We want to send our own orbiter to Mars and run our own experiments there, so the institute needs a complete spacecraft plus the ground trolley it stands on while we build and test it. One craft this year, no series. The five instruments exist already: a colour camera, a methane sensor, an infrared spectrometer, a Lyman-alpha photometer and a gas mass analyser, 13 kg together. After the launcher lets go, the craft has to make 2.7 km/s of velocity change by itself, cruise for ten months and then work for six months at Mars. It needs 840 W at 42 V at Mars's mean distance from the sun, and an S-band antenna gain of at least 30 dB towards Earth. If any one of the devices that turn it fails, it must still be able to point about all three axes.

The launcher fixes a few things. The joint is its 937 mm clamp band, and everything must ride inside a usable diameter of 3,200 mm. Design for 7 g along the axis together with 1.5 g across, times 1.25, and keep the lowest vibration mode above 20 Hz. Dry, the craft may weigh 550 kg. The trolley only ever carries it dry, must level on our uneven floor, and should stay under 300 kg. We have a lifting truck to move it.

Money is tight: by the standards of planetary missions this is a cheap one, so buy what the space trade already sells and don't invent. Our workshop does general machining, sheet, tube and welding work, electronics and composites. Around it we have the usual aerospace subcontractors for forming, casting, forging, printing, moulding, heat treatment and coating.

The designer's answer:

**What the burns and the launcher ask**

Propellant sets the size of everything, so I start there. A 440 N bipropellant engine that burns 0.145 kg/s has an exhaust speed of 440 / 0.145 = 3,030 m/s. At the dry limit of 550 kg, 2.7 km/s takes 550 × (e^(2,700/3,030) − 1), about 790 kg. Two equal tanks of 390 L, one of hydrazine fuel and one of nitrogen tetroxide, hold 850 kg when 94% full. The craft then leaves the ground at about 1,340 kg, and the launcher pushes it with 1,340 × 9.81 × 7 × 1.25 = 115 kN.

That force should run straight from tanks to clamp band. Four tanks round a frame would be lower, but each needs its own load path. I stack the two tanks inside one thrust cylinder, with a 916 mm bore and a 2 mm wall. Its section is 5,770 mm², so the axial stress is 20 MPa; bending adds nearly as much, and the pipe windows bring the total to about 40 MPa, local peaks at their edges aside. I expect buckling at roughly twice that. Carbon would be lighter, but needs a mandrel for one piece. Aluminium is laser-cut, rolled and welded.

Five webs, two decks and four side panels make the box, 1,500 × 1,530 × 1,560 mm. They are honeycomb sandwiches 25 mm thick with 0.5 mm aluminium skins, cut flat, so one craft needs no tooling. Each tank hangs on 24 M8 screws at its girth. The oxidiser tank, at about 550 kg, puts 47 kN / 24 = 2 kN on each.

The tanks are titanium grade 2: spun domes of 2.5 mm and a rolled girth of 5 mm. At 17 bar the dome carries 1.7 × 440 / (2 × 2.5) = 150 MPa, and the girth the same. The dome's straight skirt, 10 mm long, would see 299 MPa if it stood alone, over the metal's yield, and people work beside the full tanks. So a titanium hoop, 2.5 mm thick, is shrunk over each skirt: together they carry 150 MPa, for 1.3 kg more. At 21 bar, where the relief valves open, that is 185 MPa, against a yield of 275. I still want a proof test before trusting the tanks. Vanes and a screen trap bring liquid to the outlet without gravity. The helium bottle holds 240 bar × 67 L = 16,080 bar L, against 12,500 to push out the liquid and 1,100 that stay behind in the bottle. Of the 2,480 left, real-gas losses take about 1,700; whether the rest covers the cooling has to be worked out.

**A dish that folds, with a feed that doesn't**

With 60% efficiency and 1 dB lost in line, cover and surface, 30 dB takes a dish of 1.9 m. A fixed one on top would have to clear the fuel tank, which rises 577 mm over the deck, and would cover the instruments' place. A hinged dish with its feed on struts needs some 0.8 m in front of it, while the folded dish has 450 mm. So the horn stays on the bus, leaning 50° down, and the dish swings open by 70°.

A symmetrical dish facing that horn would send its beam into the bus. This one is an offset piece of a paraboloid with a focal length of 1,750 mm. Latched, its focus lies in the horn's mouth and its beam runs along the roll axis. I make it 2,200 mm across for margin: (π × 2,200 / 131)² × 0.6 gives 32 dB before losses.

It has no axis of its own to spin about, so it is drawn from 1 mm sheet between form blocks, then bonded to laser-cut ribs. During a burn its 22 kg load the hinges with 22 × 0.91 m/s² × 1.45 m = 29 N m, which presses it onto its stops.

**Power from one wing**

A side of the bus offers 2.3 m²; 840 W takes 5.3 m² of cells when new, with nothing left for wiring and ageing. Two wings would need two drives and two slip rings, and would take a second face. I use one wing of three 1,800 × 1,400 mm panels, folded on the face opposite the dish. They carry 6.3 m² of cells, and each panel gives 330 W at 47 V when new.

That is 7.0 A a panel, and 3 × 7.0 × 42 = 882 W on the 42 V bus. For ageing I allow 4% of the current and 5% of the voltage. This leaves 847 W, and 47 × 0.95 − 42 = 2.6 V to lose on the way. Some 12 m of 2 mm² wire, there and back, takes 0.7 V of it; the rest is for the slip ring, the array switch unit and the leads behind it.

Four hold-downs clamp the stack, each drawn by 2,500 N from disc springs. About 52 kg at 8.75 g is 4.5 kN of shear. With 45° cones, that and the sideways load try to part each seat with about 1.6 kN, so the seats stay shut. The release pin sees perhaps 750 N of friction against a 2,000 N puller.

Springs open the hinges. On a panel hinge each gives 1.0 N m folded and still 0.34 N m at the end, where a latch drops in. A cable loop over pulleys of 22 and 11 mm radius turns the panel hinge 180° while the root turns 90°. Harnesses cross each hinge along its axis, so they twist instead of bending; their stiffness when cold has to be measured against those 0.34 N m.

The open wing has about 125 kg m² about its drive. Reaching 1°/s in one second takes 2.2 N m. The geared stepper gives 6 N m, and a spur stage of 102 to 18 teeth makes that 32 N m. Two 6908 bearings under a 300 N wave spring carry the shaft; the hold-downs keep the panels' launch load off them. Near Earth each panel can send 18 A, so each feed and each return has two 10 A slip rings, at 9 A apiece.

**Pointing with one device dead**

Four reaction wheels stand over the top deck's diagonals, tilted 55°. At that angle the set is equally strong about all three axes, and any three wheels still span them. A steel rim of 0.91 kg at 110 mm radius and 4,300 rpm stores 5 N m s. Sunlight on the wing turns the craft with about 0.12 mN m, against 50 mN m from one motor. That fills 10 N m s a day near Earth, which eight 22 N thrusters unload. The brackets are 6 mm sheet, so that their first mode, estimated at 96 Hz, lies above the wheels' 72 Hz.

**Making and closing it**

For one craft I stay mostly with laser-cut sheet, sawn tube, and turned and milled pieces. The launcher ring is turned from a seamless forging. A rolled hoop with an open butt would be cheaper but not continuous, and the ring alone holds the fuelled craft on the rocket, with people below. Chambers, helium bottle, valves, radio units and sensors are bought. Ring, engine mount and cylinder are bonded first; then come bottom deck, engine, oxidiser tank, webs, top deck and fuel tank. The tank pipes' closing welds lie in the cylinder's windows. Most boxes ride on the side panels' inner faces, so they are wired in the open and reached again by taking a panel off. The tower is screwed up through the deck before the sides close. Blankets peel off their hook tape. The heater unit's has no white patch: without a heat path it would cool nothing.

The trolley is a welded steel frame on four screw jacks. It has no wheels; its beams are 205 mm off the floor for the truck. The nozzle hangs 586 mm below the bus, whose underside stands at 1,130 mm, so it clears the floor by 544 mm.

**Check against the brief**

- Instruments: met, all five, 12.9 kg.
- Velocity change: 3.1 km/s calculated; exhaust speed to be tested by firing.
- Power: not shown; I calculate 847 W at 42 V at mean distance, after wiring and the ageing I allow. That is only 1% to spare on a guess, and it falls when Mars is farther out. The cells' loss over sixteen months must be worked out from their maker's data; if it is greater, the wing needs more cells. Near Earth the slip rings and the array switch unit take 20 A a panel, against the 18 A that it can send.
- Gain: about 31 dB after losses; to be tested.
- One device lost: missed; three wheels are enough, and a thruster that stays shut has a twin beside it, but one that sticks open is stopped only by the two latch valves, which cut off all eight; each set of four needs its own pair. The power unit that feeds wheels and thrusters and the drive unit that switches the thrusters' valves are single too. Each needs a spare, which takes room on a panel; how main and spare share their leads has to be worked out.
- Clamp band: met, 937 mm.
- Fairing: met at rest, 3,163 mm over the dish's spoke tips, only 19 mm clear a side; their sway during launch is to be tested.
- Launch loads: to be tested, the tanks at their girths first.
- Lowest mode: to be tested; I estimate 23 Hz for the tower.
- Dry mass: met, 485.9 kg, with 64 kg free for the changes. Trolley: met, about 255 kg, levelled by its jacks; under the dry craft each bears 741 × 9.81 / 4 = 1.8 kN, of 20 kN.
- Sixteen months of life: missed; the boards use commercial parts, which aren't rated for this. Space-grade parts must replace them, at a higher price; which ones, and how they fit on the boards, has to be worked out. The wheels' bearings have vacuum grease, and the wing's geared motor and its slip ring are made for vacuum, since plain catalogue goods aren't rated for this either. They cost more, and the life of all these parts is still to be tested.
- Cost: not costed; prices for the bought units have to be asked for before release.

One weak spot stays open. The dish's form blocks serve one piece and allow nothing for springback, so its face must be surveyed before the feed is shimmed. If its form costs too much gain, the blocks must be recut.

**What keeps this orbiter on the ground**

The model that follows still has the old boards, one pair of latch valves for all thrusters, and no spare power or drive unit. All three hold up the craft's release; the trolley can be built now.

design.py (build123d, millimetres) builds the pieces and their assembly, and ends with product, the parts list, where each made piece names the folder of its shop programs. Part 1 of 6:

FILE: design.py
"""Mars orbiter on its ground trolley, wing folded and reflector open.

z is the roll axis, +y the wing's side, -y the reflector's side. Heights on the bus count from its underside.
"""
import itertools
import math
import random
from collections import defaultdict

from build123d import *


# ---------------------------------------------------------------- sizes

# Bus: honeycomb sandwich panels round a thrust cylinder
BUS_W, BUS_D, BUS_H = 1500, 1530, 1560
BASE = 1130  # underside of the bus over the floor
PANEL, SKIN = 25, 0.5
CORE_DENSITY = 60e-6  # g/mm3, with its film adhesive
DECK_X, DECK_Y = BUS_W / 2 - PANEL, BUS_D / 2 - PANEL
CREST_W, CREST_H = 780, 2390  # flat top of the reflector panel
TOWER_W, TOWER_D, TOWER_TOP = 640, 225, 2300
BRACE_W, BRACE_D, BRACE_WALL, BRACE_L, CREST_SENSOR_AT = 25, 60, 1.5, 820, 160
DRIVE_WEB_X = 200
CORNER_SCREWS, TOWER_SCREWS = (150, 580, 1450), (1750, 2000, 2220)  # heights
# The side panels hang on the webs through the launch. Heights of those screws, which keep clear of mirror, diplexer and drive radiator
SIDE_WEB_SCREWS = (120, 220, 320, 420, 520, 620, 1400, 1450, 1500)
FRONT_WEB_SCREWS = (*SIDE_WEB_SCREWS, 760, 840, 920, 1340)
DRIVE_WEB_SCREWS = (120, 320, 620, 920, 1200, 1450)
TOWER_BACK_SCREWS, TOWER_SIDE_SCREW = (-240, -80, 80, 240), 20  # up through the top deck, from the middle of each wall
SIDE_SCREWS, END_SCREWS = (-620, -220, 220, 620), (-640, -330, 330, 640)
DECK_SCREWS = (-45, 100)  # along each web, from its harness holes
TRUNK_X, TRUNK_Y = 575, 590  # the harness runs round the cylinder
TRUNK_HIGH, TRUNK_LOW = (1450, 90), (52, 40)  # height and size of its holes in the webs
LINES_OUT = 55  # the propellant lines have holes of their own, outside the low harness
GROMMETS, GROMMET_WALL = (12, 20, 40, 90), 1.5  # bores
INSERT_D, INSERT_L, BOND = 11, 25, 0.1  # potted insert, and the play of a bonded seat
BOND_LINE, DECK_PLAY = 0.5, 1  # adhesive between rolled or spun parts, and room round the cylinder in the decks
HOIST_BLOCK, HOIST_Y, HOIST_HOLE, HOIST_THREAD_L = (50, 60, 120), 660, 26, 24  # a block with an M12 thread under each corner hole of the top deck
EDGE_BREAK = 0.3  # chamfer on the cut edges of the reflector's ribs and of the trolley's table and flange, cut but not drawn
CLEAR = {3: 3.4, 4: 4.5, 5: 5.5, 6: 6.6, 8: 9, 10: 11}
PITCH = {3: 0.5, 4: 0.7, 5: 0.8, 6: 1, 8: 1.25, 10: 1.5, 12: 1.75}

CYL_R, CYL_T, CYL_FOOT, CYL_TOP = 458, 2, -130, 1700
CYL_OUT = CYL_R + CYL_T
CYL_WINDOWS = [(45, 1185, 200), (315, 1185, 200), (45, 120, 140), (225, 120, 140)]  # angle, height, size
CLEAT_T, CLEAT_LEG, CLEAT_L = 1.5, 28, 1400
RING_H, RING_FLANGE_R, RING_FLANGE_T, RING_BOLT_R = 200, 500, 10, 487
BAND_D = 937  # the launcher's 937 clamp-band ring
RING_FOOT_R, RING_FOOT_T, TROLLEY_BOLT_R = 444, 14, 453
SEPARATION_ANGLES, SEPARATION_LEAD_Z, SEPARATION_LEAD_D = (160, 340), -165, 6  # two switches tell that the launcher has let go
DECK_RING_LEG, DECK_RING_T, DECK_RING_BOLT_R, DECK_RING_ARC = 30, 3, 478, 178

# Propulsion: 240 bar of helium, 17 bar in the tanks, 5 bar in the chamber. The niobium chambers and the carbon-wrapped tank are bought
TANK_R, TANK_T, GIRTH_H, GIRTH_T = 440, 2.5, 40, 5  # 390 litres
DOME_LAND, DOME_SKIRT, DOME_HOLE = 25, 10, 20
TANK_HEIGHTS = (650, 1665)  # oxidiser, fuel
LUG_D, LUG_L, LUGS = 16, 14.1, 24  # dressed to the cylinder's measured bore
LUG_THREAD_L, LUG_HOLE_L = 10, 11.5  # the drill's point stays in the lug, clear of the tank's wall
TRAP_R, TRAP_H, VANES, VANE_W, VANE_T, VANE_GAP, VANE_END = 80, 110, 4, 50, 1, 2, 45  # a trap of 2 litres, and the angle over the girth at which the vanes end
BOSS_D, BOSS_H, PORT_Z, SOCKET = 44, 26, 13, 2
GAS_R, GAS_T, GAS_BARREL, GAS_AT = 200, 6, 270, 717  # 67 litres
GAS_FOOT_H, GAS_FOOT_T, GAS_BOSS_H, GAS_FOOT_BOLT_R = 20, 11, 10, 50
GAS_NECK_D, GAS_NECK_L = 40, 14  # M40 x 1.5
GAS_STAY_W, GAS_STAY_BOLT, GAS_STAY_BOLT_H, CLINCH_HOLE = 120, 45, 30, 6.4
FILL_VALVES_X, FILL_VALVE_Y, FILL_BOLT = (-100, 0, 100), 660, 18
REGULATOR_OUTLETS, REGULATOR_REACH = (40, 80), 35
FUEL_ANGLE, OXIDISER_ANGLE, GAS_ANGLE = 45, 225, 315
FEED_PIPE, GAS_PIPE, PIPE_BEND = 10, 6, 30
VENT_R, VENT_END, STUB_R = 451, 1245, 440  # the closing welds lie in the cylinder's windows
FUEL_RUN_R, FUEL_RUN_FOOT, GAS_RUNS_R = 500, 260, (495, 525)  # the pipes run along the cylinder
FUEL_CLAMPS, GAS_CLAMPS, CLAMP_W, CLAMP_GAP = (340, 700, 1060), (900, 1050), 16, 0.6  # heights
SADDLE_W, SADDLE_T, SADDLE_BAND = 24, 6, 10  # the vent pipe's saddles, and the band of the dome that carries the upper one
VALVE_AT, VALVE_H, VALVE_PORT_Z, VALVE_REACH, VALVE_BOLT = 640, 90, 35, 35, 42
ENGINE_SEAT, ENGINE_BOLT_R, INJECTOR_D, INJECTOR_TOP = 18, 45, 64, 27
ENGINE_MOUNT_T, ENGINE_MOUNT_VENT, STAND_OFF = 2, (0, 95), 15
INJECTOR_FLANGE_T, CHAMBER_SEAT, INJECTOR_FACE = 8, -13, -22
ENGINE_VALVE_X, ENGINE_PORT_Z, ENGINE_PORT_REACH, ENGINE_PORT_THREAD_L = 17, 50, 19, 13
ORIFICES, ORIFICE_X, ORIFICE_LEAN, ORIFICE_L, GALLERY_END = (1.8, 1.4), 10, 35, 13, -18  # oxidiser and fuel: 0.145 kg/s at 9 bar, with the film
FACE_CUP = (13, 8)  # radii of the hollow cone in the injector's face, which stands square to both jets
FILM_GROOVE, FILM_METER_D, FILM_METER_Z = (22, -19, -16), 0.8, -17.5  # a quarter of the fuel cools the chamber's wall and the injector's rim
FILM_HOLES, FILM_D, FILM_R, FILM_LEAN, FILM_BEVEL_R = 12, 0.5, 24.5, 20, 23  # the face's rim is bevelled square to the film holes
CHAMBER_D, CHAMBER_L, THROAT_D = 56, 140, 24
NOZZLE_R, NOZZLE_L, NOZZLE_T = 150, 450, 0.8
SHIELD_R, SHIELD_L, SHIELD_T = 290, 385, 0.5
POD_X, POD_Y, POD_W, POD_DROP, POD_CANT = 585, 620, 200, 185, 10
POD_T, POD_BEND = 4, 5  # the bracket's sheet, and its inside bend radius
POD_SPAN, THRUSTER_Y, POD_SHIELD = 220, 50, (320, 270, 0.8)
VALVE_NOSE_D, VALVE_NOSE_L, VALVE_FLANGE_T, VALVE_SCREWS = 26, 10, 6, [(-22, 0), (22, 0)]  # of a thruster's valve
FOOT_L, BRACKET_T, HORN_BRACKET_T, COVER_T = 32, 3, 2, 1  # feet of folded brackets, and sheet thicknesses

# Wing: it lies folded on the far face
WING_W, WING_H, WING_T, WING_GAP = 1800, 1400, 20, 12
DRIVE_H = BUS_H / 2
WING_INNER = 94  # from the bus to the folded stack
CELL_W, CELL_H, CELL_T, CELL_COLUMNS, CELL_ROWS, CELL_DX, CELL_DY = 180, 78, 0.4, 9, 17, 190, 80
CELL_PAD = 0.5  # silicone on polyimide film: it insulates the cells from the skin, and lets the skin grow under them
HINGE_BLOCK = (30, 80)  # solid metal between the skins behind each hinge: depth and length
HINGE_SLOT = (HINGE_BLOCK[0] + BOND, HINGE_BLOCK[1] + 2 * BOND_LINE)  # foaming core-splice adhesive fills the room at the block's sawn ends
HOLD_X, HOLD_Y = 3 * CELL_DX, 4 * CELL_DY
POST_H, POST_FLOOR, POST_PIN_Z, POST_BOLT_R = WING_INNER - WING_GAP / 2, 45, 56, 32
POST_SLOT = (12.4, 26)  # close beside the rod along the pin, and long where the rod swings out
PULLER_AT, PULLER_STROKE, PULLER_THREAD_L, ROD_D, ROD_TIP, EYE_D, ROD_THREAD_L = 25, 31, 11, 12, 47, 5.2, 17
ROD_DRAW, CONE = 1, 3.5  # room to tension a rod, and depth of the cup-and-cone seats
DISCS, DISC_T = 6, 0.95  # two nests of three disc springs, pressed from 6.1 to 5.7 high, draw each rod with 2500 N
BUSH_D, BUSH_BORE, BUSH_L, CAP_T = 54, 46, WING_T + WING_GAP, 6
YOKE_W, YOKE_T, YOKE_WALL, YOKE_END_T = 150, 40, 2, 10
CROSSBAR_L, STUB_L = 1760, 420
STEM_VENT, STEM_VENT_D = (-20, 0), 4  # the welded stem breathes through its end plate, between the tongues
ROOT_HINGES, ROOT_PULLEY_X, PANEL_PULLEY_X = (-66, 84), 150, 65
YOKE_HINGE_X, SIDE_HINGE_Y, YOKE_BLOCK_H, PANEL_BLOCK_X = 600, 450, 400, -300

# Deployment hinge: x runs from the foot to the pin, z along the pin
REACH, OFFSET, KNUCKLE_R, HEEL, HINGE_FOOT = 30, (WING_T + WING_GAP) / 2, 20, 37, 6
FOOT_FROM, FOOT_TO, HINGE_SCREWS = -30, 51, (-21, 30)
TONGUE_W, FORK_IN, FORK_OUT, PIN_D, PIN_L = 12, 6.3, 15, 8, 60
STOP_Y, HEEL_ROOM, SLEEVE_D = 31, 14, 10
LATCH_R, LATCH_D, LATCH_STROKE, LATCH_HEAD, LATCH_L, BARREL_D, BARREL_L, BARREL_BORE_L = 12.5, 6, 6, 16, 43, 13, 31, 28
LATCH_NUT_H = 4.2  # all-metal self-locking nut M4, DIN 980 V
ARBOR_D, DAMPER_DOWEL, DAMPER_SCREW, DAMPER_ARM_T = 19, (-7.5, 0), (-27, -28), 2.6
SPRING_R, SPRING_WIRE, SPRING_TURNS, SPRING_FROM, SPRING_TO, SPRING_LEG, SPRING_PRELOAD = 12, 2.2, 13, 16.5, 47.5, 26.5, 90
YOKE_REACH = 27
ROOT_PULLEY_R, PANEL_PULLEY_R, GROOVE_AT, LOOP_STOP = 22, 11, 8, (24, 50, 8)

DRIVE_FLANGE_D, DRIVE_FLANGE_T, DRIVE_BOLT_R, DRIVE_HOLE = 250, 5, 112, 190
DRIVE_BEARING, DRIVE_BOSS_R, DRIVE_SPRING_L = (40, 62, 12), 34, 2  # a wave spring preloads the two bearings, back to back
DRIVE_REAR, GEAR_SEAT_D, SHAFT_BORE, SHAFT_END = -40, 36, 20, -68
SHAFT_FLANGE_TOP, ROOT_BAR_T, ROOT_BOLT = 12, 8, 26
CASE_D, CASE_BORE, CASE_FLOOR, CASE_BACK = 180, 164, -70, -76
MODULE, GEAR_TEETH, PINION_TEETH, GEAR_W, BACKLASH, GEARHEAD = 1, 102, 18, 10, 0.15, 27
GEAR_TOP, MOTOR_X = -48, MODULE * (GEAR_TEETH + PINION_TEETH) / 2
MOTOR_BOLT_R, SLIP_BOLT_R, SLIP_L, READER_HOLES, READER_EXIT = 14, 24, 85, [(62, -8), (62, 8)], -65

# Reaction wheels
WHEEL_D, WHEEL_H, WHEEL_BASE_T, WHEEL_FACE_D = 250, 78, 14, 200
WHEEL_AT, WHEEL_OVER_DECK, WHEEL_TILT = 640, 135, 55
WHEEL_BRACKET_T, WHEEL_BRACKET_BEND, WHEEL_FOOT_L = 6, 9, 36  # stiff enough that the wheel never runs at the bracket's resonance
HUB_D, HUB_TOP, HUB_BOLT_R, WHEEL_CAP_T = 70, 44, 28, 6
WHEEL_BEARINGS, STATOR_Z, STATOR_LEAD_Z, STATOR_LEAD_R, LEAD_HOLE, HALL_AT = (8, 37), 22, 32.5, 50, 5, (32, 42)
FLYWHEEL_D, FLYWHEEL_RIM, FLYWHEEL_Z, FLYWHEEL_WEB, FLYWHEEL_DROP, FLYWHEEL_HUB = 230, 10, 55, 3, 14, 10  # 5 N m s at 4300 rpm
WHEEL_BOARD_D, WHEEL_BOARD_BORE, WHEEL_BOARD_BOLT_R, SPACER_L, WHEEL_PLUG_R = 200, 76, 88, 6, 95
SEAL_Z, SEAL_CORD, WHEEL_COVER_T, COVER_PLAY, COVER_FLARE, COVER_SCREW_Z = 4.5, 3, 2, 0.3, 0.7, 10.5
FIXED_SEAT_D = 26.03  # the outer ring of the lower 6000 bearing is bonded in, and holds the rotor both ways
WHEEL_VENT = (0, 106)  # the air leaves by a filter during the ascent, so the cover bears no pressure

DISH_D, DISH_T, DISH_LIP, DISH_BEND = 2200, 1, 20, 6
DISH_HEIGHT, DISH_OFF = 1470, 450  # as folded: its centre over the bus's underside, and off the panel
RIB_X, RIB_T, RIB_DEPTH, RIB_TAB = 320, 4, 70, 135
SPOKE_ANGLES, SPOKE_TO, SPOKE_DEPTH = (5, -30), 1160, 60
NECK_T, NECK_BAR, NECK_END = 3, 30, (-1055, 95)  # a truss between the ribs, from the hinge beam to the rim
DISH_HINGE_X, DISH_HINGE_H, BEAM_L, BEAM_WALL = (-240, -80, 80, 240), 70, 700, 5
PAD_L, PAD_W, PAD_T, PAD_RISE = 115, 120, 20, 30
DISH_OPEN = 70  # its springs hold it on its stops there, and the latches drop in
STAY_Y, STAY_BLOCK, STAY_TUBE, STAY_WALL = 200, (60, 60, 50), 50, 3  # two legs carry it through the launch
STAY_FOOT_T, STAY_HOLE, STAY_DRAW = 10, 56, 0.3  # a freed stay is pulled back against its block by its disc springs, and stays there

# Antennas and sensors
FEED_AT, FEED_SEAT, FEED_TILT, FEED_R, FEED_L = (0, 1840), 58, 50, 120, 210  # it looks at the middle of the open dish
HORN_TILT, HORN_R, HORN_L = 35, 65, 120
THROAT_R, THROAT_L, HORN_BOLT_R = 48, 85, 28  # a round waveguide for 2.1 to 2.3 GHz
PROBE_Z, PROBE_L, PROBE_BOSS_D, PROBE_BOSS_L = 61, 30, 20, 10  # the probe stands across the throat, a quarter of a guide wavelength from its floor
TNC_THREAD, TNC_L, COAX_PLUG_L = (11.1, 0.907), 12, 14  # TNC, 7/16-28
MAST_D, MAST_WALL, MAST_FOOT_BOLT_R, POST_L, BOOM_L, HELIX_X = 40, 2, 40, 190, 480, 50
MAST_HEAD_T, MAST_HEAD_HOLE = 6, 14
LOW_POST_AT, BOOM_AT = (100, 330), (-60, 1485)
STAR_SENSORS_AT, STAR_TILT = ((-250, 330), (220, 400)), 20
SUN_SENSOR_L, SUN_SENSOR_W, SUN_SENSOR_H = 64, 36, 38
STUD_X, STUD_HEIGHT, STUD_D, STUD_L, STUD_GRIP = 85, 2180, 28, 40, 18  # a pair of studs over the feed
SHADE_W, SHADE_D, SHADE_T, SHADE_AT = 460, 190, 2, (70, 120)  # a white shade lies on the methane sensor, round its barrel

# Avionics case
CASE_L, CASE_W, CASE_H, CASE_WALL, CASE_FOOT_T, LID_T = 200, 144, 40, 7, 4, 2
CASE_CORNER, CASE_BOSS_D, CASE_THREAD_L = 8, 9, 8
BOARD_L, BOARD_W, BOARD_T, BOARD_Z = 170, 120, 1.6, 12
BOARD_HOLES = [(x, y) for x in (-75, 75) for y in (-50, 50)]
LID_HOLES = [(x, y * (CASE_W - CASE_WALL) / 2) for x in (-80, 80) for y in (-1, 1)]
SOCKETS_X, SOCKETS_Y, SOCKET_SCREW, SOCKET_H, PLUG_EAR_T = (-45, 45), (11, -11), 23.5, 7, 1.5
CASE_SOCKETS = [(x, y) for y in SOCKETS_Y for x in SOCKETS_X]
# Terminals of the power board: the socket that each is wired to, and its place
OUTLET_X, ENABLE_AT = 70, (-30, -52)
OUTLETS = {**{name: (1, OUTLET_X, y) for name, y in (("RADIO1", 40), ("RADIO2", 31), ("FIRING", 22), ("HEATERS", 14))},
           **{name: (2, -OUTLET_X, 32 - 8 * k) for k, name in enumerate(("MAIN", "SPARE", "TELEMETRY1", "TELEMETRY2", "RECORDER", "GYROS", "STAR1", "STAR2", "DIPLEXER"))},
           "VALVES": (3, OUTLET_X, 2), **{f"WHEEL{k}": (3, OUTLET_X, -6 - 8 * k) for k in range(1, 5)}}
EAR = 14  # flange at each end of a case

# Units in flanged cases: length, width, height
UNITS = {"Battery": (300, 230, 110), "Amplifier": (380, 190, 85), "Transponder": (230, 170, 80), "Recorder": (240, 200, 90),
         "Telemetry unit": (250, 190, 95), "Inertial package": (250, 220, 110), "Diplexer": (340, 150, 95),
         "Firing unit": (290, 180, 58), "Heater unit": (150, 180, 58), "Battery regulator": (300, 220, 100), "Array switch unit": (280, 200, 100)}
# Coaxial jacks of the radio's units. Transponder: out, in. Amplifier: in, out. Diplexer: two from the amplifiers, two to the receivers, six antennas
JACKS = {"Transponder": [(40, 0), (80, 0)], "Amplifier": [(60, 0), (130, 0)], "Diplexer": [(24 * (k - 4), 45) for k in range(10)]}

# Radiators: width, length, height over the panel
RADIATORS = {"Upper radiator": (690, 485, 45), "Battery radiator": (440, 710, 30), "Computer radiator": (280, 235, 30),
             "Low radiator": (300, 175, 30), "Front radiator": (245, 245, 30), "Narrow radiator": (75, 180, 70),
             "Drive radiator": (320, 215, 30), "Telemetry radiator": (415, 405, 30)}
MIRROR = (1280, 720, 1)
HEAT_PIPE_L, HEAT_PIPE_W, HEAT_PIPES = MIRROR[0], 30, (740, 940, 1190, 1270)  # heights: under the transponders and under both amplifiers
RADIATOR_T, RADIATOR_FOOT = 1, 14

# Blankets: many layers of metallised film, drawn as one sheet of coated fabric
BLANKET_T, LOFT, SWELL, HEM, ROOT_SWEEP = 0.5, 7, 23, 12, 210
SEAM_W, SEAM_LOFT, REAR_SEAM_X, FRONT_SEAM_H = 25, 5.5, 340, 1480  # taped seams; they lie just over the screw heads
TENT_AT, TENT_BASE, TENT_TOP, TENT_H = (0, 1085), (660, 790), (190, 450), 150
UPPER_UNIT_AT, LOWER_UNIT_AT, WRAP_H = (-600, 1185), (-600, 795), 100
DOME_BLANKET_R = 472

# Trolley: a square frame of tubes that stands on four screw jacks
TROLLEY_TURN, POST_SPAN, TUBE, BEAM_W, TUBE_WALL = -11, 1400, 150, 100, 4
FRAME_Z, FRAME_TOP, TROLLEY_PLATE_T, GUSSET, FOOT_PLATE = 60, 355, 8, 300, 230
LEG_D, LEG_TOP_R, LEG_LEAN = 180, 590, 38
TABLE_Z, TABLE_T, TABLE_D, TABLE_BORE, TABLE_ARM_W = 770, 10, 1040, 940, 250
LEG_VENT_D = 5.5  # through the table, into each welded leg
DRUM_R, ADAPTER_D, ADAPTER_BORE, ADAPTER_T = 475, 1000, 860, 12
STRUT, STRUT_WALL, ARM_L, STRUT_LEAN, STRUT_FROM = 40, 3, 380, 55, 25
JACK_D, JACK_H, JACK_WHEEL_D, JACK_FOOT_D, JACK_NUT = 24, 455, 140, 90, (36, 72)

# Sizes that follow
SLANT = math.degrees(math.atan2((BUS_W - CREST_W) / 2, CREST_H - BUS_H))
ROOT_Z = SHAFT_FLANGE_TOP + ROOT_BAR_T + REACH
YOKE_Z = ROOT_Z + OFFSET
FOLD_Z = WING_INNER + WING_T + WING_GAP / 2
FOLD_H = DRIVE_H - WING_H / 2 - REACH
STEM_FROM, STEM_TO = FOLD_H + YOKE_REACH + YOKE_T, DRIVE_H - OFFSET - REACH - YOKE_END_T
ADAPTER_Z = BASE - RING_H - ADAPTER_T
LEG_RISE = TABLE_Z - FRAME_TOP - TROLLEY_PLATE_T
UP, DOWN = (Align.CENTER, Align.CENTER, Align.MIN), (Align.CENTER, Align.CENTER, Align.MAX)

# ---------------------------------------------------------------- features that many pieces share


def sin(degrees):
    return math.sin(math.radians(degrees))


def cos(degrees):
    return math.cos(math.radians(degrees))


def around(count, radius, start=0):
    """Points evenly spaced on a circle."""
    return [(radius * cos(start + 360 * k / count), radius * sin(start + 360 * k / count)) for k in range(count)]


def corners(width, length, at=(0, 0)):
    return [(at[0] + i * width / 2, at[1] + j * length / 2) for i, j in ((-1, -1), (1, -1), (1, 1), (-1, 1))]


def span(u0, u1, v0, v1):
    return corners(u1 - u0, v1 - v0, ((u0 + u1) / 2, (v0 + v1) / 2))


def outline(points, plane=Plane.XY, radii=()):
    """A polygon as a sketch; radii lists (corner, radius)."""
    area = sum(a[0] * b[1] - a[1] * b[0] for a, b in zip(points, [*points[1:], points[0]]))
    with BuildSketch() as sketch:
        Polygon(*(points if area > 0 else points[::-1]), align=None)
        for corner, radius in radii:
            fillet(sketch.vertices().sort_by_distance((*corner, 0))[0], radius)
    return plane * sketch.sketch


def turn(section):
    """Revolves a half section of (radius, z) points."""
    revolve(outline(section, Plane.XZ), Axis.Z)


def drill(points, d, depth, plane=Plane.XY):
    """Holes from the plane down."""
    with Locations(plane), Locations(*points):
        Cylinder(d / 2, depth, align=DOWN, mode=Mode.SUBTRACT)


def tap(points, d, depth, plane=Plane.XY):
    """Blind threads from the plane down; the core hole runs three pitches deeper."""
    drill(points, d, depth, plane)
    drill(points, d - PITCH[d], depth + 3 * PITCH[d], plane)


def radial(angle, radius, z):
    """The plane that looks outward from the z axis."""
    return Plane((radius * cos(angle), radius * sin(angle), z), x_dir=(-sin(angle), cos(angle), 0), z_dir=(cos(angle), sin(angle), 0))


def beside(path, distance):
    """The polyline that runs at that distance to the right of a path."""
    normals = [((b[1] - a[1]) / math.dist(a, b), (a[0] - b[0]) / math.dist(a, b)) for a, b in zip(path, path[1:])]
    points = []
    for p, m, n in zip(path, [normals[0], *normals], [*normals, normals[-1]]):
        k = distance / (1 + m[0] * n[0] + m[1] * n[1])
        points.append((p[0] + k * (m[0] + n[0]), p[1] + k * (m[1] + n[1])))
    return points


def turning(a, b, c):
    """The angle by which a path turns left at b."""
    u, v = (b[0] - a[0], b[1] - a[1]), (c[0] - b[0], c[1] - b[1])
    return math.degrees(math.atan2(u[0] * v[1] - u[1] * v[0], u[0] * v[0] + u[1] * v[1]))


def eased(path, radius):
    """A mandrel's line with its sharp corners rounded."""
    points = [path[0]]
    for a, b, c in zip(path, path[1:], path[2:]):
        angle, heading = turning(a, b, c), math.degrees(math.atan2(b[1] - a[1], b[0] - a[0]))
        r, back, steps = math.copysign(radius, angle), radius * math.tan(math.radians(abs(angle) / 2)), round(abs(angle) / 15)
        x, z = b[0] - back * cos(heading) - r * sin(heading), b[1] - back * sin(heading) + r * cos(heading)
        points += [(x + r * sin(heading + angle * k / steps), z - r * cos(heading + angle * k / steps)) for k in range(steps + 1)] if steps > 1 else [b]
    return [*points, path[-1]]


def spin(mandrel, thickness):
    """A spun shell on its mandrel's line. Large domes are drawn as narrow conical bands"""
    turn(mandrel + beside(mandrel, thickness)[::-1])


def fold(path, thickness, width, radius=None):
    """Sheet folded along a centre line in XZ; the inside radius is one thickness, unless it is given."""
    right, left, radii, radius = beside(path, thickness / 2), beside(path, -thickness / 2), [], radius or thickness
    for k in range(1, len(path) - 1):
        inner, outer = (left, right) if turning(*path[k - 1:k + 2]) > 0 else (right, left)
        radii += [(inner[k], radius), (outer[k], radius + thickness)]
    extrude(outline(right + left[::-1], Plane.XZ.offset(-width / 2), radii), width)


def hat(span, height, thickness, foot=FOOT_L, tilt=0):
    """Centre line of a hat section whose crown, at that height on the axis, leans by tilt toward +x."""
    t = thickness / 2
    x, z = -t * sin(tilt), height - t * cos(tilt)
    back, front = (x - span / 2 * cos(tilt), z + span / 2 * sin(tilt)), (x + span / 2 * cos(tilt), z - span / 2 * sin(tilt))
    return [(back[0] - foot, t), (back[0], t), back, front, (front[0], t), (front[0] + foot, t)]


def ramp(span, height, thickness, foot, tilt):
    """A hat section whose crown runs right down to its front foot."""
    *back, (x, z), _, (_, t), _ = hat(span, height, thickness, foot, tilt)
    toe = x + (z - t) / math.tan(math.radians(tilt))
    return [*back, (x, z), (toe, t), (toe + foot, t)]


def hat_feet(path, width):
    return [(x, y) for x in (path[0][0] + 11, path[-1][0] - 11) for y in (-width / 2 + 15, width / 2 - 15)]


def crown(height, tilt):
    return Plane((0, 0, height), x_dir=(cos(tilt), 0, -sin(tilt)), z_dir=(sin(tilt), 0, cos(tilt)))


def dome(radius, bands):
    """Mandrel of a tank's end: a land for the boss, the hemisphere and a straight skirt."""
    start = math.degrees(math.asin(DOME_LAND / radius))
    angles = [start + (90 - start) * k / bands for k in range(bands + 1)]
    points = [(radius * sin(a), radius * (cos(start) - cos(a))) for a in angles]
    return [(DOME_HOLE / 2, 0), *points, (radius, points[-1][1] + DOME_SKIRT)]


def box_tube(width, depth, wall, length, start=0):
    extrude(outline(corners(width, depth), Plane.XY.offset(start), [(c, wall) for c in corners(width, depth)]), length)
    extrude(outline(corners(width - 2 * wall, depth - 2 * wall), Plane.XY.offset(start)), length, mode=Mode.SUBTRACT)


def pipe(path, d, bend=PIPE_BEND):
    """Tube with a 1 mm wall along a polyline in XZ."""
    with BuildPart() as part:
        with BuildLine(Plane.XZ):
            FilletPolyline(*path, radius=bend)
        heading = (path[1][0] - path[0][0], 0, path[1][1] - path[0][1])
        with BuildSketch(Plane((path[0][0], 0, path[0][1]), z_dir=heading)):
            Circle(d / 2)
            Circle(d / 2 - 1, mode=Mode.SUBTRACT)
        sweep()
    return part.part


def teeth(count):
    """Involute teeth of 20 degrees; one stands on +x."""
    pitch_r = MODULE * count / 2
    base_r, tip_r, root_r = pitch_r * cos(20), pitch_r + MODULE, pitch_r - 1.25 * MODULE
    involute = lambda r: math.degrees(math.tan(a := math.acos(min(base_r / r, 1))) - a)
    half = math.degrees((math.pi * MODULE - BACKLASH) / 4 / pitch_r) + involute(pitch_r)
    flank = [(r, half - involute(r)) for r in (root_r, max(base_r, (root_r + pitch_r) / 2), pitch_r, (pitch_r + tip_r) / 2, tip_r)]
    tooth = [(r, -a) for r, a in flank] + flank[::-1]
    return outline([(r * cos(a + 360 * k / count), r * sin(a + 360 * k / count)) for k in range(count) for r, a in tooth])


def ring(bore, outside, width, z=0):
    with BuildPart() as part:
        turn([(bore / 2, z), (outside / 2, z), (outside / 2, z + width), (bore / 2, z + width)])
    return part.part


# ---------------------------------------------------------------- structure


def skin(panel):
    """Both skins of a sandwich panel are cut alike: its inserts go right through."""
    with BuildPart() as part:
        extrude(panel.face(), SKIN)
    return part.part


def core(panel):
    """Honeycomb, drawn solid, with the pockets for the inserts in its edges and the slots for what lies between the skins."""
    depth = panel.thickness - 2 * SKIN
    with BuildPart() as part:
        extrude(panel.face(), depth)
        for (u, v), outward in panel.edge_pockets:
            drill([(0, 0)], INSERT_D + BOND, INSERT_L, Plane((u, v, depth / 2), z_dir=outward))
        for slot in panel.slots:
            extrude(outline(slot), depth, mode=Mode.SUBTRACT)
    return part.part


def make_front_panel_skin():
    return skin(PANELS["Front panel"])


def make_front_panel_core():
    return core(PANELS["Front panel"])


def make_rear_panel_skin():
    return skin(PANELS["Rear panel"])


def make_rear_panel_core():
    return core(PANELS["Rear panel"])


def make_left_panel_skin():
    return skin(PANELS["Left panel"])


def make_left_panel_core():
    return core(PANELS["Left panel"])


def make_right_panel_skin():
    return skin(PANELS["Right panel"])


def make_right_panel_core():
    return core(PANELS["Right panel"])


def make_top_deck_skin():
    return skin(PANELS["Top deck"])


def make_top_deck_core():
    return core(PANELS["Top deck"])


def make_bottom_deck_skin():
    return skin(PANELS["Bottom deck"])


def make_bottom_deck_core():
    return core(PANELS["Bottom deck"])


def make_side_web_skin():
    return skin(PANELS["Side web"])


def make_side_web_core():
    return core(PANELS["Side web"])


def make_front_web_skin():
    return skin(PANELS["Front web"])


def make_front_web_core():
    return core(PANELS["Front web"])


def make_drive_web_skin():
    return skin(PANELS["Drive web"])


def make_drive_web_core():
    return core(PANELS["Drive web"])


def make_tower_left_skin():
    return skin(PANELS["Tower left"])


def make_tower_left_core():
    return core(PANELS["Tower left"])


def make_tower_right_skin():
    return skin(PANELS["Tower right"])


def make_tower_right_core():
    return core(PANELS["Tower right"])


def make_tower_back_skin():
    return skin(PANELS["Tower back"])


def make_tower_back_core():
    return core(PANELS["Tower back"])


def make_tower_top_skin():
    return skin(PANELS["Tower top"])


def make_tower_top_core():
    return core(PANELS["Tower top"])


def make_inner_solar_panel_skin():
    return skin(PANELS["Inner solar panel"])


def make_inner_solar_panel_core():
    return core(PANELS["Inner solar panel"])


def make_middle_solar_panel_skin():
    return skin(PANELS["Middle solar panel"])


def make_middle_solar_panel_core():
    return core(PANELS["Middle solar panel"])


def make_outer_solar_panel_skin():
    return skin(PANELS["Outer solar panel"])


def make_outer_solar_panel_core():
    return core(PANELS["Outer solar panel"])


CYL_HOLES = CYL_WINDOWS + [(360 * (k + 0.5) / LUGS, h, CLEAR[8]) for h in TANK_HEIGHTS for k in range(LUGS)]


def make_thrust_cylinder():
    with BuildPart() as part:
        turn([(CYL_R, CYL_FOOT), (CYL_OUT, CYL_FOOT), (CYL_OUT, CYL_TOP), (CYL_R, CYL_TOP)])
        for angle, height, d in CYL_HOLES:
            drill([(0, 0)], d, 40, radial(angle, CYL_OUT + 1, height))
    return part.part


RING_BORE_R = CYL_OUT + BOND_LINE
LAUNCHER_RING = [(RING_BORE_R, 0), (RING_FLANGE_R, 0), (RING_FLANGE_R, -RING_FLANGE_T), (RING_BORE_R + 4, -RING_FLANGE_T),
                 (RING_BORE_R + 4, CYL_FOOT), (BAND_D / 2, -175), (BAND_D / 2, 7 - RING_H), (BAND_D / 2 + 4, 6 - RING_H), (BAND_D / 2 + 4, -RING_H),
                 (RING_FOOT_R, -RING_H), (RING_FOOT_R, RING_FOOT_T - RING_H), (BAND_D / 2 - 6, RING_FOOT_T - RING_H),
                 (BAND_D / 2 - 6, -175), (CYL_R - 4, CYL_FOOT), (RING_BORE_R, CYL_FOOT)]
RING_BOLTS, TROLLEY_BOLTS = around(12, RING_BOLT_R, 15), around(8, TROLLEY_BOLT_R, 22.5)
SEPARATION_SEATS = [(TROLLEY_BOLT_R * cos(angle), TROLLEY_BOLT_R * sin(angle)) for angle in SEPARATION_ANGLES]
SEPARATION_LEADS = [radial(angle, BAND_D / 2, SEPARATION_LEAD_Z) for angle in SEPARATION_ANGLES]


def make_launcher_ring():
    """Turned from a seamless forging. The cylinder and the engine mount's skirt both stand on the shoulder in its bore."""
    with BuildPart() as part:
        turn(LAUNCHER_RING)
        drill(RING_BOLTS, 5, RING_FLANGE_T)
        foot = Plane.XY.offset(RING_FOOT_T - RING_H)
        drill(TROLLEY_BOLTS, 8, RING_FOOT_T, foot)
        drill(SEPARATION_SEATS, 5, RING_FOOT_T, foot)
        for plane in SEPARATION_LEADS:
            drill([(0, 0)], SEPARATION_LEAD_D, 12, plane)
    return part.part


DECK_RING = [(CYL_OUT + BOND + r, z) for r, z in ((0, 0), (DECK_RING_LEG, 0), (DECK_RING_LEG, DECK_RING_T), (DECK_RING_T, DECK_RING_T),
                                                  (DECK_RING_T, DECK_RING_LEG), (0, DECK_RING_LEG))]
DECK_RING_BOLTS = around(8, DECK_RING_BOLT_R, 10)[:4]


def make_deck_ring():
    """One of two halves, which are drawn onto the cylinder whatever its girth."""
    with BuildPart() as part:
        revolve(outline(DECK_RING, Plane.XZ), Axis.Z, DECK_RING_ARC)
        drill(DECK_RING_BOLTS, CLEAR[5], DECK_RING_T, Plane.XY.offset(DECK_RING_T))
    return part.part


def cleat_line(web_face):
    """One leg lies on a web's face at that x, the other touches the cylinder; the second coordinate runs along the web."""
    x, r = web_face + CLEAT_T / 2, CYL_OUT + CLEAT_T / 2 + 0.03
    angle = math.degrees(math.asin((x + CLEAT_LEG / 2) / r))
    corner = (x, (r - x * sin(angle)) / cos(angle))
    return [(x, corner[1] + CLEAT_LEG), corner, (x + CLEAT_LEG * cos(angle), corner[1] - CLEAT_LEG * sin(angle))]


RADIAL_CLEAT, DRIVE_CLEAT = cleat_line(PANEL / 2), cleat_line(DRIVE_WEB_X + PANEL / 2)


def make_radial_cleat():
    with BuildPart() as part:
        fold(RADIAL_CLEAT, CLEAT_T, CLEAT_L)
    return part.part


def make_drive_cleat():
    with BuildPart() as part:
        fold(DRIVE_CLEAT, CLEAT_T, CLEAT_L)
    return part.part


HOIST_FACE = radial(0, HOIST_BLOCK[0] / 2, -HOIST_BLOCK[2] / 2)
HOIST_SCREWS = corners(HOIST_BLOCK[1] - 24, HOIST_BLOCK[2] - 30)


def make_hoist_block():
    """It is screwed to a side panel; the sling's stud goes in through the top deck."""
    with BuildPart() as part:
        Box(*HOIST_BLOCK, align=DOWN)
        tap([(0, 0)], 12, HOIST_THREAD_L)
        tap(HOIST_SCREWS, 5, 12, HOIST_FACE)
    return part.part


def make_brace():
    with BuildPart() as part:
        box_tube(BRACE_W, BRACE_D, BRACE_WALL, BRACE_L)
    return part.part


# ---------------------------------------------------------------- propulsion

TANK_DOME = dome(TANK_R, 24)
TANK_POLE = GIRTH_H / 2 + TANK_DOME[-1][1] + TANK_T
GAS_POLE = GAS_BARREL / 2 + GAS_R + GAS_T
GAS_L = GAS_BOSS_H + 2 * GAS_POLE + BOSS_H
GIRTH_R = TANK_R - (GIRTH_T - TANK_T) / 2


def make_tank_dome():
    with BuildPart() as part:
        spin(TANK_DOME, TANK_T)
    return part.part


def make_tank_girth():
    return ring(2 * GIRTH_R, 2 * (GIRTH_R + GIRTH_T), GIRTH_H, -GIRTH_H / 2)


def make_skirt_hoop():
    """It is turned to suit a dome's measured skirt and shrunk over it, and halves the stress there."""
    return ring(2 * (TANK_R + TANK_T) - 0.04, 2 * (TANK_R + 2 * TANK_T), DOME_SKIRT)


def make_tank_lug():
    with BuildPart() as part:
        Cylinder(LUG_D / 2, LUG_L, align=UP)
        chamfer(part.edges().filter_by(GeomType.CIRCLE).sort_by(Axis.Z)[-1], 0.5)
        face, hole = Plane.XY.offset(LUG_L), 8 - PITCH[8]
        drill([(0, 0)], 8, LUG_THREAD_L, face)
        drill([(0, 0)], hole, LUG_HOLE_L, face)
        with Locations((0, 0, LUG_L - LUG_HOLE_L)):
            Cone(0, hole / 2, 0.3 * hole, align=DOWN, mode=Mode.SUBTRACT)
    return part.part


def make_screen_trap():
    """It stands over the outlet and stays full without gravity: its wall of fine screen lets liquid in and keeps helium out. The screen is drawn as plain sheet"""
    with BuildPart() as part:
        turn([(DOME_HOLE / 2, 0), (DOME_LAND, 0), (TRAP_R, 9), (TRAP_R, TRAP_H), (0, TRAP_H), (0, TRAP_H - 1), (TRAP_R - 1, TRAP_H - 1), (TRAP_R - 1, 10),
              (DOME_LAND, 2), (DOME_HOLE / 2, 2)])
    return part.part


def make_tank_vane():
    """Liquid creeps along the gap between it and the wall to the trap. Its foot is welded to the trap and its tab to the girth; y = 0 is the girth's middle."""
    centre, outer, tab = GIRTH_H / 2 + DOME_SKIRT, TANK_R - VANE_GAP, GIRTH_H / 2 - 5
    with BuildPart() as part:
        with BuildSketch():
            SlotCenterToCenter(2 * centre, 2 * outer, rotation=90)
            SlotCenterToCenter(2 * centre, 2 * (outer - VANE_W), rotation=90, mode=Mode.SUBTRACT)
            add(outline([(TRAP_R, -TANK_POLE), (TANK_R, -TANK_POLE), (TANK_R, centre + TANK_R * math.tan(math.radians(VANE_END))),
                         (TRAP_R, centre + TRAP_R * math.tan(math.radians(VANE_END)))]), mode=Mode.INTERSECT)
            add(outline(span(outer - 5, GIRTH_R, -tab, tab)))
        extrude(amount=VANE_T)
    return part.part


def boss(pipe_d):
    """Pole fitting of a tank, with a side port and the socket for its pipe."""
    with BuildPart() as part:
        turn([(6, 0), (BOSS_D / 2, 0), (BOSS_D / 2, BOSS_H - 2), (BOSS_D / 2 - 2, BOSS_H), (0, BOSS_H), (0, BOSS_H - 6), (6, BOSS_H - 6)])
        drill([(0, 0)], pipe_d - 2, BOSS_D / 2, radial(0, BOSS_D / 2, PORT_Z))
        drill([(0, 0)], pipe_d + BOND, SOCKET, radial(0, BOSS_D / 2, PORT_Z))
    return part.part


def make_outlet_boss():
    return boss(FEED_PIPE)


def make_inlet_boss():
    return boss(GAS_PIPE)


def make_helium_tank():
    """z = 0 is the shoulder of its M16 x 1.5 stud; its neck has the same thread inside, and outside a shoulder and a thread for the stay's nut."""
    with BuildPart() as part:
        Cylinder(BOSS_D / 2 + 4, GAS_L - GAS_NECK_L, align=UP)
        Cylinder(GAS_NECK_D / 2, GAS_L, align=UP)
        for radius, mode in ((GAS_R + GAS_T, Mode.ADD), (GAS_R, Mode.SUBTRACT)):
            with BuildSketch(Plane.XZ):
                with Locations((0, GAS_BOSS_H + GAS_POLE)):
                    SlotCenterToCenter(GAS_BARREL, 2 * radius, rotation=90)
                split(bisect_by=Plane.YZ)
            revolve(axis=Axis.Z, mode=mode)
        Cylinder(8, GAS_FOOT_H - 2, align=DOWN)
        drill([(0, 0)], 16, BOSS_H + 2 * GAS_T, Plane.XY.offset(GAS_L))
    return part.part


GAS_FOOT_BOLTS = around(4, GAS_FOOT_BOLT_R, 45)


def make_gas_tank_foot():
    with BuildPart() as part:
        turn([(8, 0), (60, 0), (60, GAS_FOOT_T), (BOSS_D / 2 + 4, GAS_FOOT_T), (BOSS_D / 2, GAS_FOOT_T + 4), (BOSS_D / 2, GAS_FOOT_H), (8, GAS_FOOT_H)])
        drill(GAS_FOOT_BOLTS, 5, GAS_FOOT_T, Plane.XY.offset(GAS_FOOT_T))
    return part.part


GAS_STAY_REACH, GAS_STAY_BOLTS = DECK_Y + GAS_AT * sin(GAS_ANGLE), [(-GAS_STAY_BOLT, 0), (GAS_STAY_BOLT, 0)]
GAS_STAY = [(-45, 0), (GAS_STAY_REACH - BRACKET_T / 2, 0), (GAS_STAY_REACH - BRACKET_T / 2, 45)]


def make_gas_tank_stay():
    """It steadies the neck, and flexes as the tank grows under pressure."""
    with BuildPart() as part:
        fold(GAS_STAY, BRACKET_T, GAS_STAY_W)
        drill([(0, 0)], GAS_NECK_D + 0.4, BRACKET_T, Plane.XY.offset(BRACKET_T / 2))
        drill(GAS_STAY_BOLTS, CLINCH_HOLE, BRACKET_T, radial(0, GAS_STAY_REACH, GAS_STAY_BOLT_H))
    return part.part


def make_regulator():
    """Each outlet has its relief valve, which stands out sideways."""
    with BuildPart() as part:
        turn([(0, -14), (8, -14), (8, 0), (20, 0), (20, 12), (25, 18), (25, 100), (16, 108), (16, 135), (0, 135)])
        for z in REGULATOR_OUTLETS:
            with Locations(radial(180, 0, z)):
                Cylinder(GAS_PIPE / 2, REGULATOR_REACH, align=UP)
            with Locations(radial(270, 0, z)):
                Cylinder(14, 85, align=UP)
    return part.part


def make_latch_valve():
    with BuildPart() as part:
        Box(50, 2 * VALVE_BOLT + 16, 5, align=UP)
        turn([(0, 0), (24, 0), (24, 50), (20, 54), (20, VALVE_H - 15), (FEED_PIPE / 2, VALVE_H - 12), (FEED_PIPE / 2, VALVE_H), (0, VALVE_H)])
        for angle in (0, 180):
            with Locations(radial(angle, 0, VALVE_PORT_Z)):
                Cylinder(FEED_PIPE / 2, VALVE_REACH, align=UP)
        drill([(0, -VALVE_BOLT), (0, VALVE_BOLT)], CLEAR[5], 5, Plane.XY.offset(5))
    return part.part


FILL_BOLTS = [(0, -FILL_BOLT), (0, FILL_BOLT)]


def make_fill_valve():
    with BuildPart() as part:
        Box(22, 2 * FILL_BOLT + 14, 4, align=UP)
        turn([(0, 0), (8, 0), (8, 28), (10, 28), (10, 44), (0, 44)])
        drill(FILL_BOLTS, CLEAR[5], 4, Plane.XY.offset(4))
    return part.part


# Pipes, as (distance from the roll axis, height)
PORT_R, PORT_OFF = BOSS_D / 2 - SOCKET, TANK_POLE + PORT_Z
GAS_TOP = PANEL + GAS_FOOT_H + GAS_L
ENGINE_PORT_H = ENGINE_SEAT + INJECTOR_TOP + ENGINE_PORT_Z

OXIDISER_OUT, FUEL_OUT = (h - PORT_OFF for h in TANK_HEIGHTS)
OXIDISER_PIPE = [(STUB_R, OXIDISER_OUT), (VALVE_AT, OXIDISER_OUT), (VALVE_AT, PANEL + VALVE_H)]
FUEL_PIPE = [(STUB_R, FUEL_OUT), (FUEL_RUN_R, FUEL_OUT), (FUEL_RUN_R, FUEL_RUN_FOOT), (VALVE_AT, FUEL_RUN_FOOT), (VALVE_AT, PANEL + VALVE_H)]
ENGINE_PIPE = [(ENGINE_VALVE_X + ENGINE_PORT_REACH, ENGINE_PORT_H), (495, ENGINE_PORT_H), (555, PANEL + VALVE_PORT_Z), (VALVE_AT - VALVE_REACH, PANEL + VALVE_PORT_Z)]
LOWER_GAS_PIPE, UPPER_GAS_PIPE = ([(GAS_AT - REGULATOR_REACH, GAS_TOP + z), (r, GAS_TOP + z), (r, h), *end] for z, r, h, end in (
    (REGULATOR_OUTLETS[0], GAS_RUNS_R[0], TANK_HEIGHTS[0] + PORT_OFF, [(STUB_R, TANK_HEIGHTS[0] + PORT_OFF)]),
    (REGULATOR_OUTLETS[1], GAS_RUNS_R[1], VENT_END - 50, [(VENT_R, VENT_END - 50), (VENT_R, VENT_END)])))
VENT_TOP = TANK_HEIGHTS[1] + PORT_OFF
VENT_BEND = VENT_R - PORT_R - 15


def make_outlet_pipe():
    """It is welded to its boss on the bench, and reaches a window of the cylinder."""
    return ring(FEED_PIPE - 2, FEED_PIPE, STUB_R - PORT_R)


def make_inlet_pipe():
    return ring(GAS_PIPE - 2, GAS_PIPE, STUB_R - PORT_R)


def make_fuel_pipe():
    return pipe(FUEL_PIPE, FEED_PIPE)


def make_oxidiser_pipe():
    return pipe(OXIDISER_PIPE, FEED_PIPE)


def make_engine_pipe():
    return pipe(ENGINE_PIPE, FEED_PIPE)


def make_lower_gas_pipe():
    return pipe(LOWER_GAS_PIPE, GAS_PIPE)


def make_upper_gas_pipe():
    return pipe(UPPER_GAS_PIPE, GAS_PIPE)


VENT_PIPE = [(PORT_R, VENT_TOP), (VENT_R, VENT_TOP), (VENT_R, VENT_END)]


def make_vent_pipe():
    """It carries helium over the fuel tank's dome, inside the thrust cylinder."""
    return pipe(VENT_PIPE, GAS_PIPE, VENT_BEND)


def saddle_on_dome():
    """The middle of a band of the fuel tank's upper dome as (radius, height), the band's slope, and the distance from it to the vent pipe's centre line."""
    a, b = (Vector(r, TANK_HEIGHTS[1] + TANK_POLE - TANK_T - z) for r, z in beside(TANK_DOME, TANK_T)[SADDLE_BAND:SADDLE_BAND + 2])
    foot, slope = (a + b) / 2, math.degrees(math.atan2(a.Y - b.Y, b.X - a.X))
    away = foot - Vector(VENT_R - VENT_BEND, VENT_TOP - VENT_BEND)
    along = away.dot(Vector(sin(slope), cos(slope)))
    return (foot.X, foot.Y), slope, math.sqrt(VENT_BEND ** 2 - away.length ** 2 + along ** 2) - along


DOME_SADDLE_AT, DOME_SADDLE_SLOPE, DOME_SADDLE_H = saddle_on_dome()


def saddle(height):
    """It is bonded to the tank, and the vent pipe into its notch."""
    with BuildPart() as part:
        extrude(outline(span(0, height, -SADDLE_W / 2, SADDLE_W / 2)), SADDLE_T)
        drill([(height, 0)], GAS_PIPE + 3 * BOND, SADDLE_T, Plane.XY.offset(SADDLE_T))
    return part.part


def make_girth_saddle():
    return saddle(VENT_R - GIRTH_R - GIRTH_T)


def make_dome_saddle():
    return saddle(DOME_SADDLE_H)


# Pipe clamps: the pipes' size and their distances from the roll axis
CLAMPS = {"Fuel clamp": (FEED_PIPE, [FUEL_RUN_R]), "Gas clamp": (GAS_PIPE, GAS_RUNS_R)}
CLAMP_T, CLAMP_CAP_T = 12, 8


def clamp_screws(name):
    d, runs = CLAMPS[name]
    return [(runs[0] - d / 2 - 5, 0), (runs[-1] + d / 2 + 5, 0)]


def clamp_half(name, cap):
    """x counts from the roll axis, and the pipes run along y. The halves stand apart, so that their screws squeeze the pipes."""
    (d, runs), screws = CLAMPS[name], clamp_screws(name)
    with BuildPart() as part:
        if cap:
            extrude(outline(span(screws[0][0] - 5, screws[1][0] + 5, -CLAMP_W / 2, CLAMP_W / 2), Plane.XY.offset(CLAMP_GAP / 2)), CLAMP_CAP_T - CLAMP_GAP / 2)
            drill(screws, CLEAR[4], CLAMP_CAP_T, Plane.XY.offset(CLAMP_CAP_T))
        else:
            extrude(outline(span(CYL_OUT, screws[1][0] + 5, -CLAMP_W / 2, CLAMP_W / 2), Plane.XY.offset(-CLAMP_T)), CLAMP_T - CLAMP_GAP / 2)
            with Locations((CYL_OUT + 1.5, 0)):
                Box(3, 40, 2 * CLAMP_T)
            drill(screws, 4, CLAMP_T)
        drill([(r, 0) for r in runs], d, CLAMP_W, Plane.XZ.offset(CLAMP_W / 2))
    return part.part


def make_fuel_clamp():
    return clamp_half("Fuel clamp", False)


def make_fuel_clamp_cap():
    return clamp_half("Fuel clamp", True)


def make_gas_clamp():
    return clamp_half("Gas clamp", False)


def make_gas_clamp_cap():
    return clamp_half("Gas clamp", True)


ENGINE_BOLTS, ENGINE_PORTS = around(6, ENGINE_BOLT_R, 30), [(-ENGINE_VALVE_X, 0), (ENGINE_VALVE_X, 0)]
SKIRT_SEAT_R, MOUNT_DEPTH = CYL_R - ENGINE_MOUNT_T - BOND_LINE, ENGINE_SEAT + SHIELD_T + STAND_OFF - CYL_FOOT
ENGINE_MOUNT = eased([(INJECTOR_D / 2 + 1, 0), (130, 0), (SKIRT_SEAT_R, MOUNT_DEPTH - 35), (SKIRT_SEAT_R + BOND_LINE - BOND, MOUNT_DEPTH)], 8)
HEAT_SHIELD = eased([(INJECTOR_D / 2 + 1, 0), (80, 0), (SHIELD_R, SHIELD_L)], 6)
BELL = [(CHAMBER_D / 2 + (NOZZLE_R - CHAMBER_D / 2) * (1 - (1 - 0.85 * k / 14) ** 1.8) / (1 - 0.15 ** 1.8), NOZZLE_L * k / 14) for k in range(15)]
SKIRT_FROM = 4  # the band of the bell at which the titanium skirt, which runs cooler, takes over from the niobium
SKIRT_R, SKIRT_Z = BELL[SKIRT_FROM]
NOZZLE = eased([(round(SKIRT_R) - 8, 0), *[(r, z - SKIRT_Z) for r, z in BELL[SKIRT_FROM:]]], 6)
ORIFICE_PLANES = [Plane((side * ORIFICE_X, 0, INJECTOR_FACE), z_dir=(-side * sin(ORIFICE_LEAN), 0, -cos(ORIFICE_LEAN))).offset(2) for side in (-1, 1)]
FILM_PLANES = [Plane((FILM_R * cos(a), FILM_R * sin(a), INJECTOR_FACE), z_dir=(sin(FILM_LEAN) * cos(a), sin(FILM_LEAN) * sin(a), -cos(FILM_LEAN))).offset(1)
               for a in (360 * (k + 0.5) / FILM_HOLES for k in range(FILM_HOLES))]
FACE_CUP_FLOOR = INJECTOR_FACE + (FACE_CUP[0] - FACE_CUP[1]) * math.tan(math.radians(ORIFICE_LEAN))
FILM_METER, FILM_METER_L, FILM_L = radial(0, FILM_GROOVE[0], FILM_METER_Z), FILM_GROOVE[0] - ENGINE_VALVE_X - 1, 5


def make_engine_mount():
    """Its skirt is spun to the cylinder's measured bore, and flares: it leads the cylinder in and centres it."""
    with BuildPart() as part:
        spin(ENGINE_MOUNT, ENGINE_MOUNT_T)
        drill(ENGINE_BOLTS, CLEAR[5], ENGINE_MOUNT_T)
        drill([ENGINE_MOUNT_VENT], 12, ENGINE_MOUNT_T)
    return part.part


def make_heat_shield():
    with BuildPart() as part:
        spin(HEAT_SHIELD, SHIELD_T)
        drill(ENGINE_BOLTS, CLEAR[5], SHIELD_T)
    return part.part


def make_injector():
    """z = 0 is the face of its flange; fuel and oxidiser each have a port and a metering hole, whose jets meet on the axis.
    A second hole meters fuel into a groove, which the chamber closes; from there a ring of holes lays it on the wall as a film."""
    spigot, (floor, below, above) = CHAMBER_D / 2 - 2.03, FILM_GROOVE
    rim = INJECTOR_FACE + (spigot - 0.3 - FILM_BEVEL_R) * math.tan(math.radians(FILM_LEAN))
    with BuildPart() as part:
        turn([(0, FACE_CUP_FLOOR), (FACE_CUP[1], FACE_CUP_FLOOR), (FACE_CUP[0], INJECTOR_FACE), (FILM_BEVEL_R, INJECTOR_FACE), (spigot - 0.3, rim), (spigot, rim + 0.3),
              (spigot, below), (floor, below), (floor, above), (spigot, above),
              (spigot, CHAMBER_SEAT), (CHAMBER_D / 2, CHAMBER_SEAT), (CHAMBER_D / 2, -INJECTOR_FLANGE_T), (55, -INJECTOR_FLANGE_T), (55, 0), (INJECTOR_D / 2, 0),
              (INJECTOR_D / 2, INJECTOR_TOP - 1), (INJECTOR_D / 2 - 1, INJECTOR_TOP), (0, INJECTOR_TOP)])
        drill(ENGINE_BOLTS, 5, INJECTOR_FLANGE_T)
        tap(ENGINE_PORTS, 10, ENGINE_PORT_THREAD_L, Plane.XY.offset(INJECTOR_TOP))
        drill(ENGINE_PORTS, 5, INJECTOR_TOP - GALLERY_END, Plane.XY.offset(INJECTOR_TOP))
        with Locations(*[(x, y, GALLERY_END) for x, y in ENGINE_PORTS]):
            Cone(0, 2.5, 1.5, align=DOWN, mode=Mode.SUBTRACT)
        for plane, d in zip(ORIFICE_PLANES, ORIFICES):
            drill([(0, 0)], d, ORIFICE_L, plane)
        drill([(0, 0)], FILM_METER_D, FILM_METER_L, FILM_METER)
        for plane in FILM_PLANES:
            drill([(0, 0)], FILM_D, FILM_L, plane)
    return part.part


def make_stand_off():
    return ring(5.3, 10, STAND_OFF)
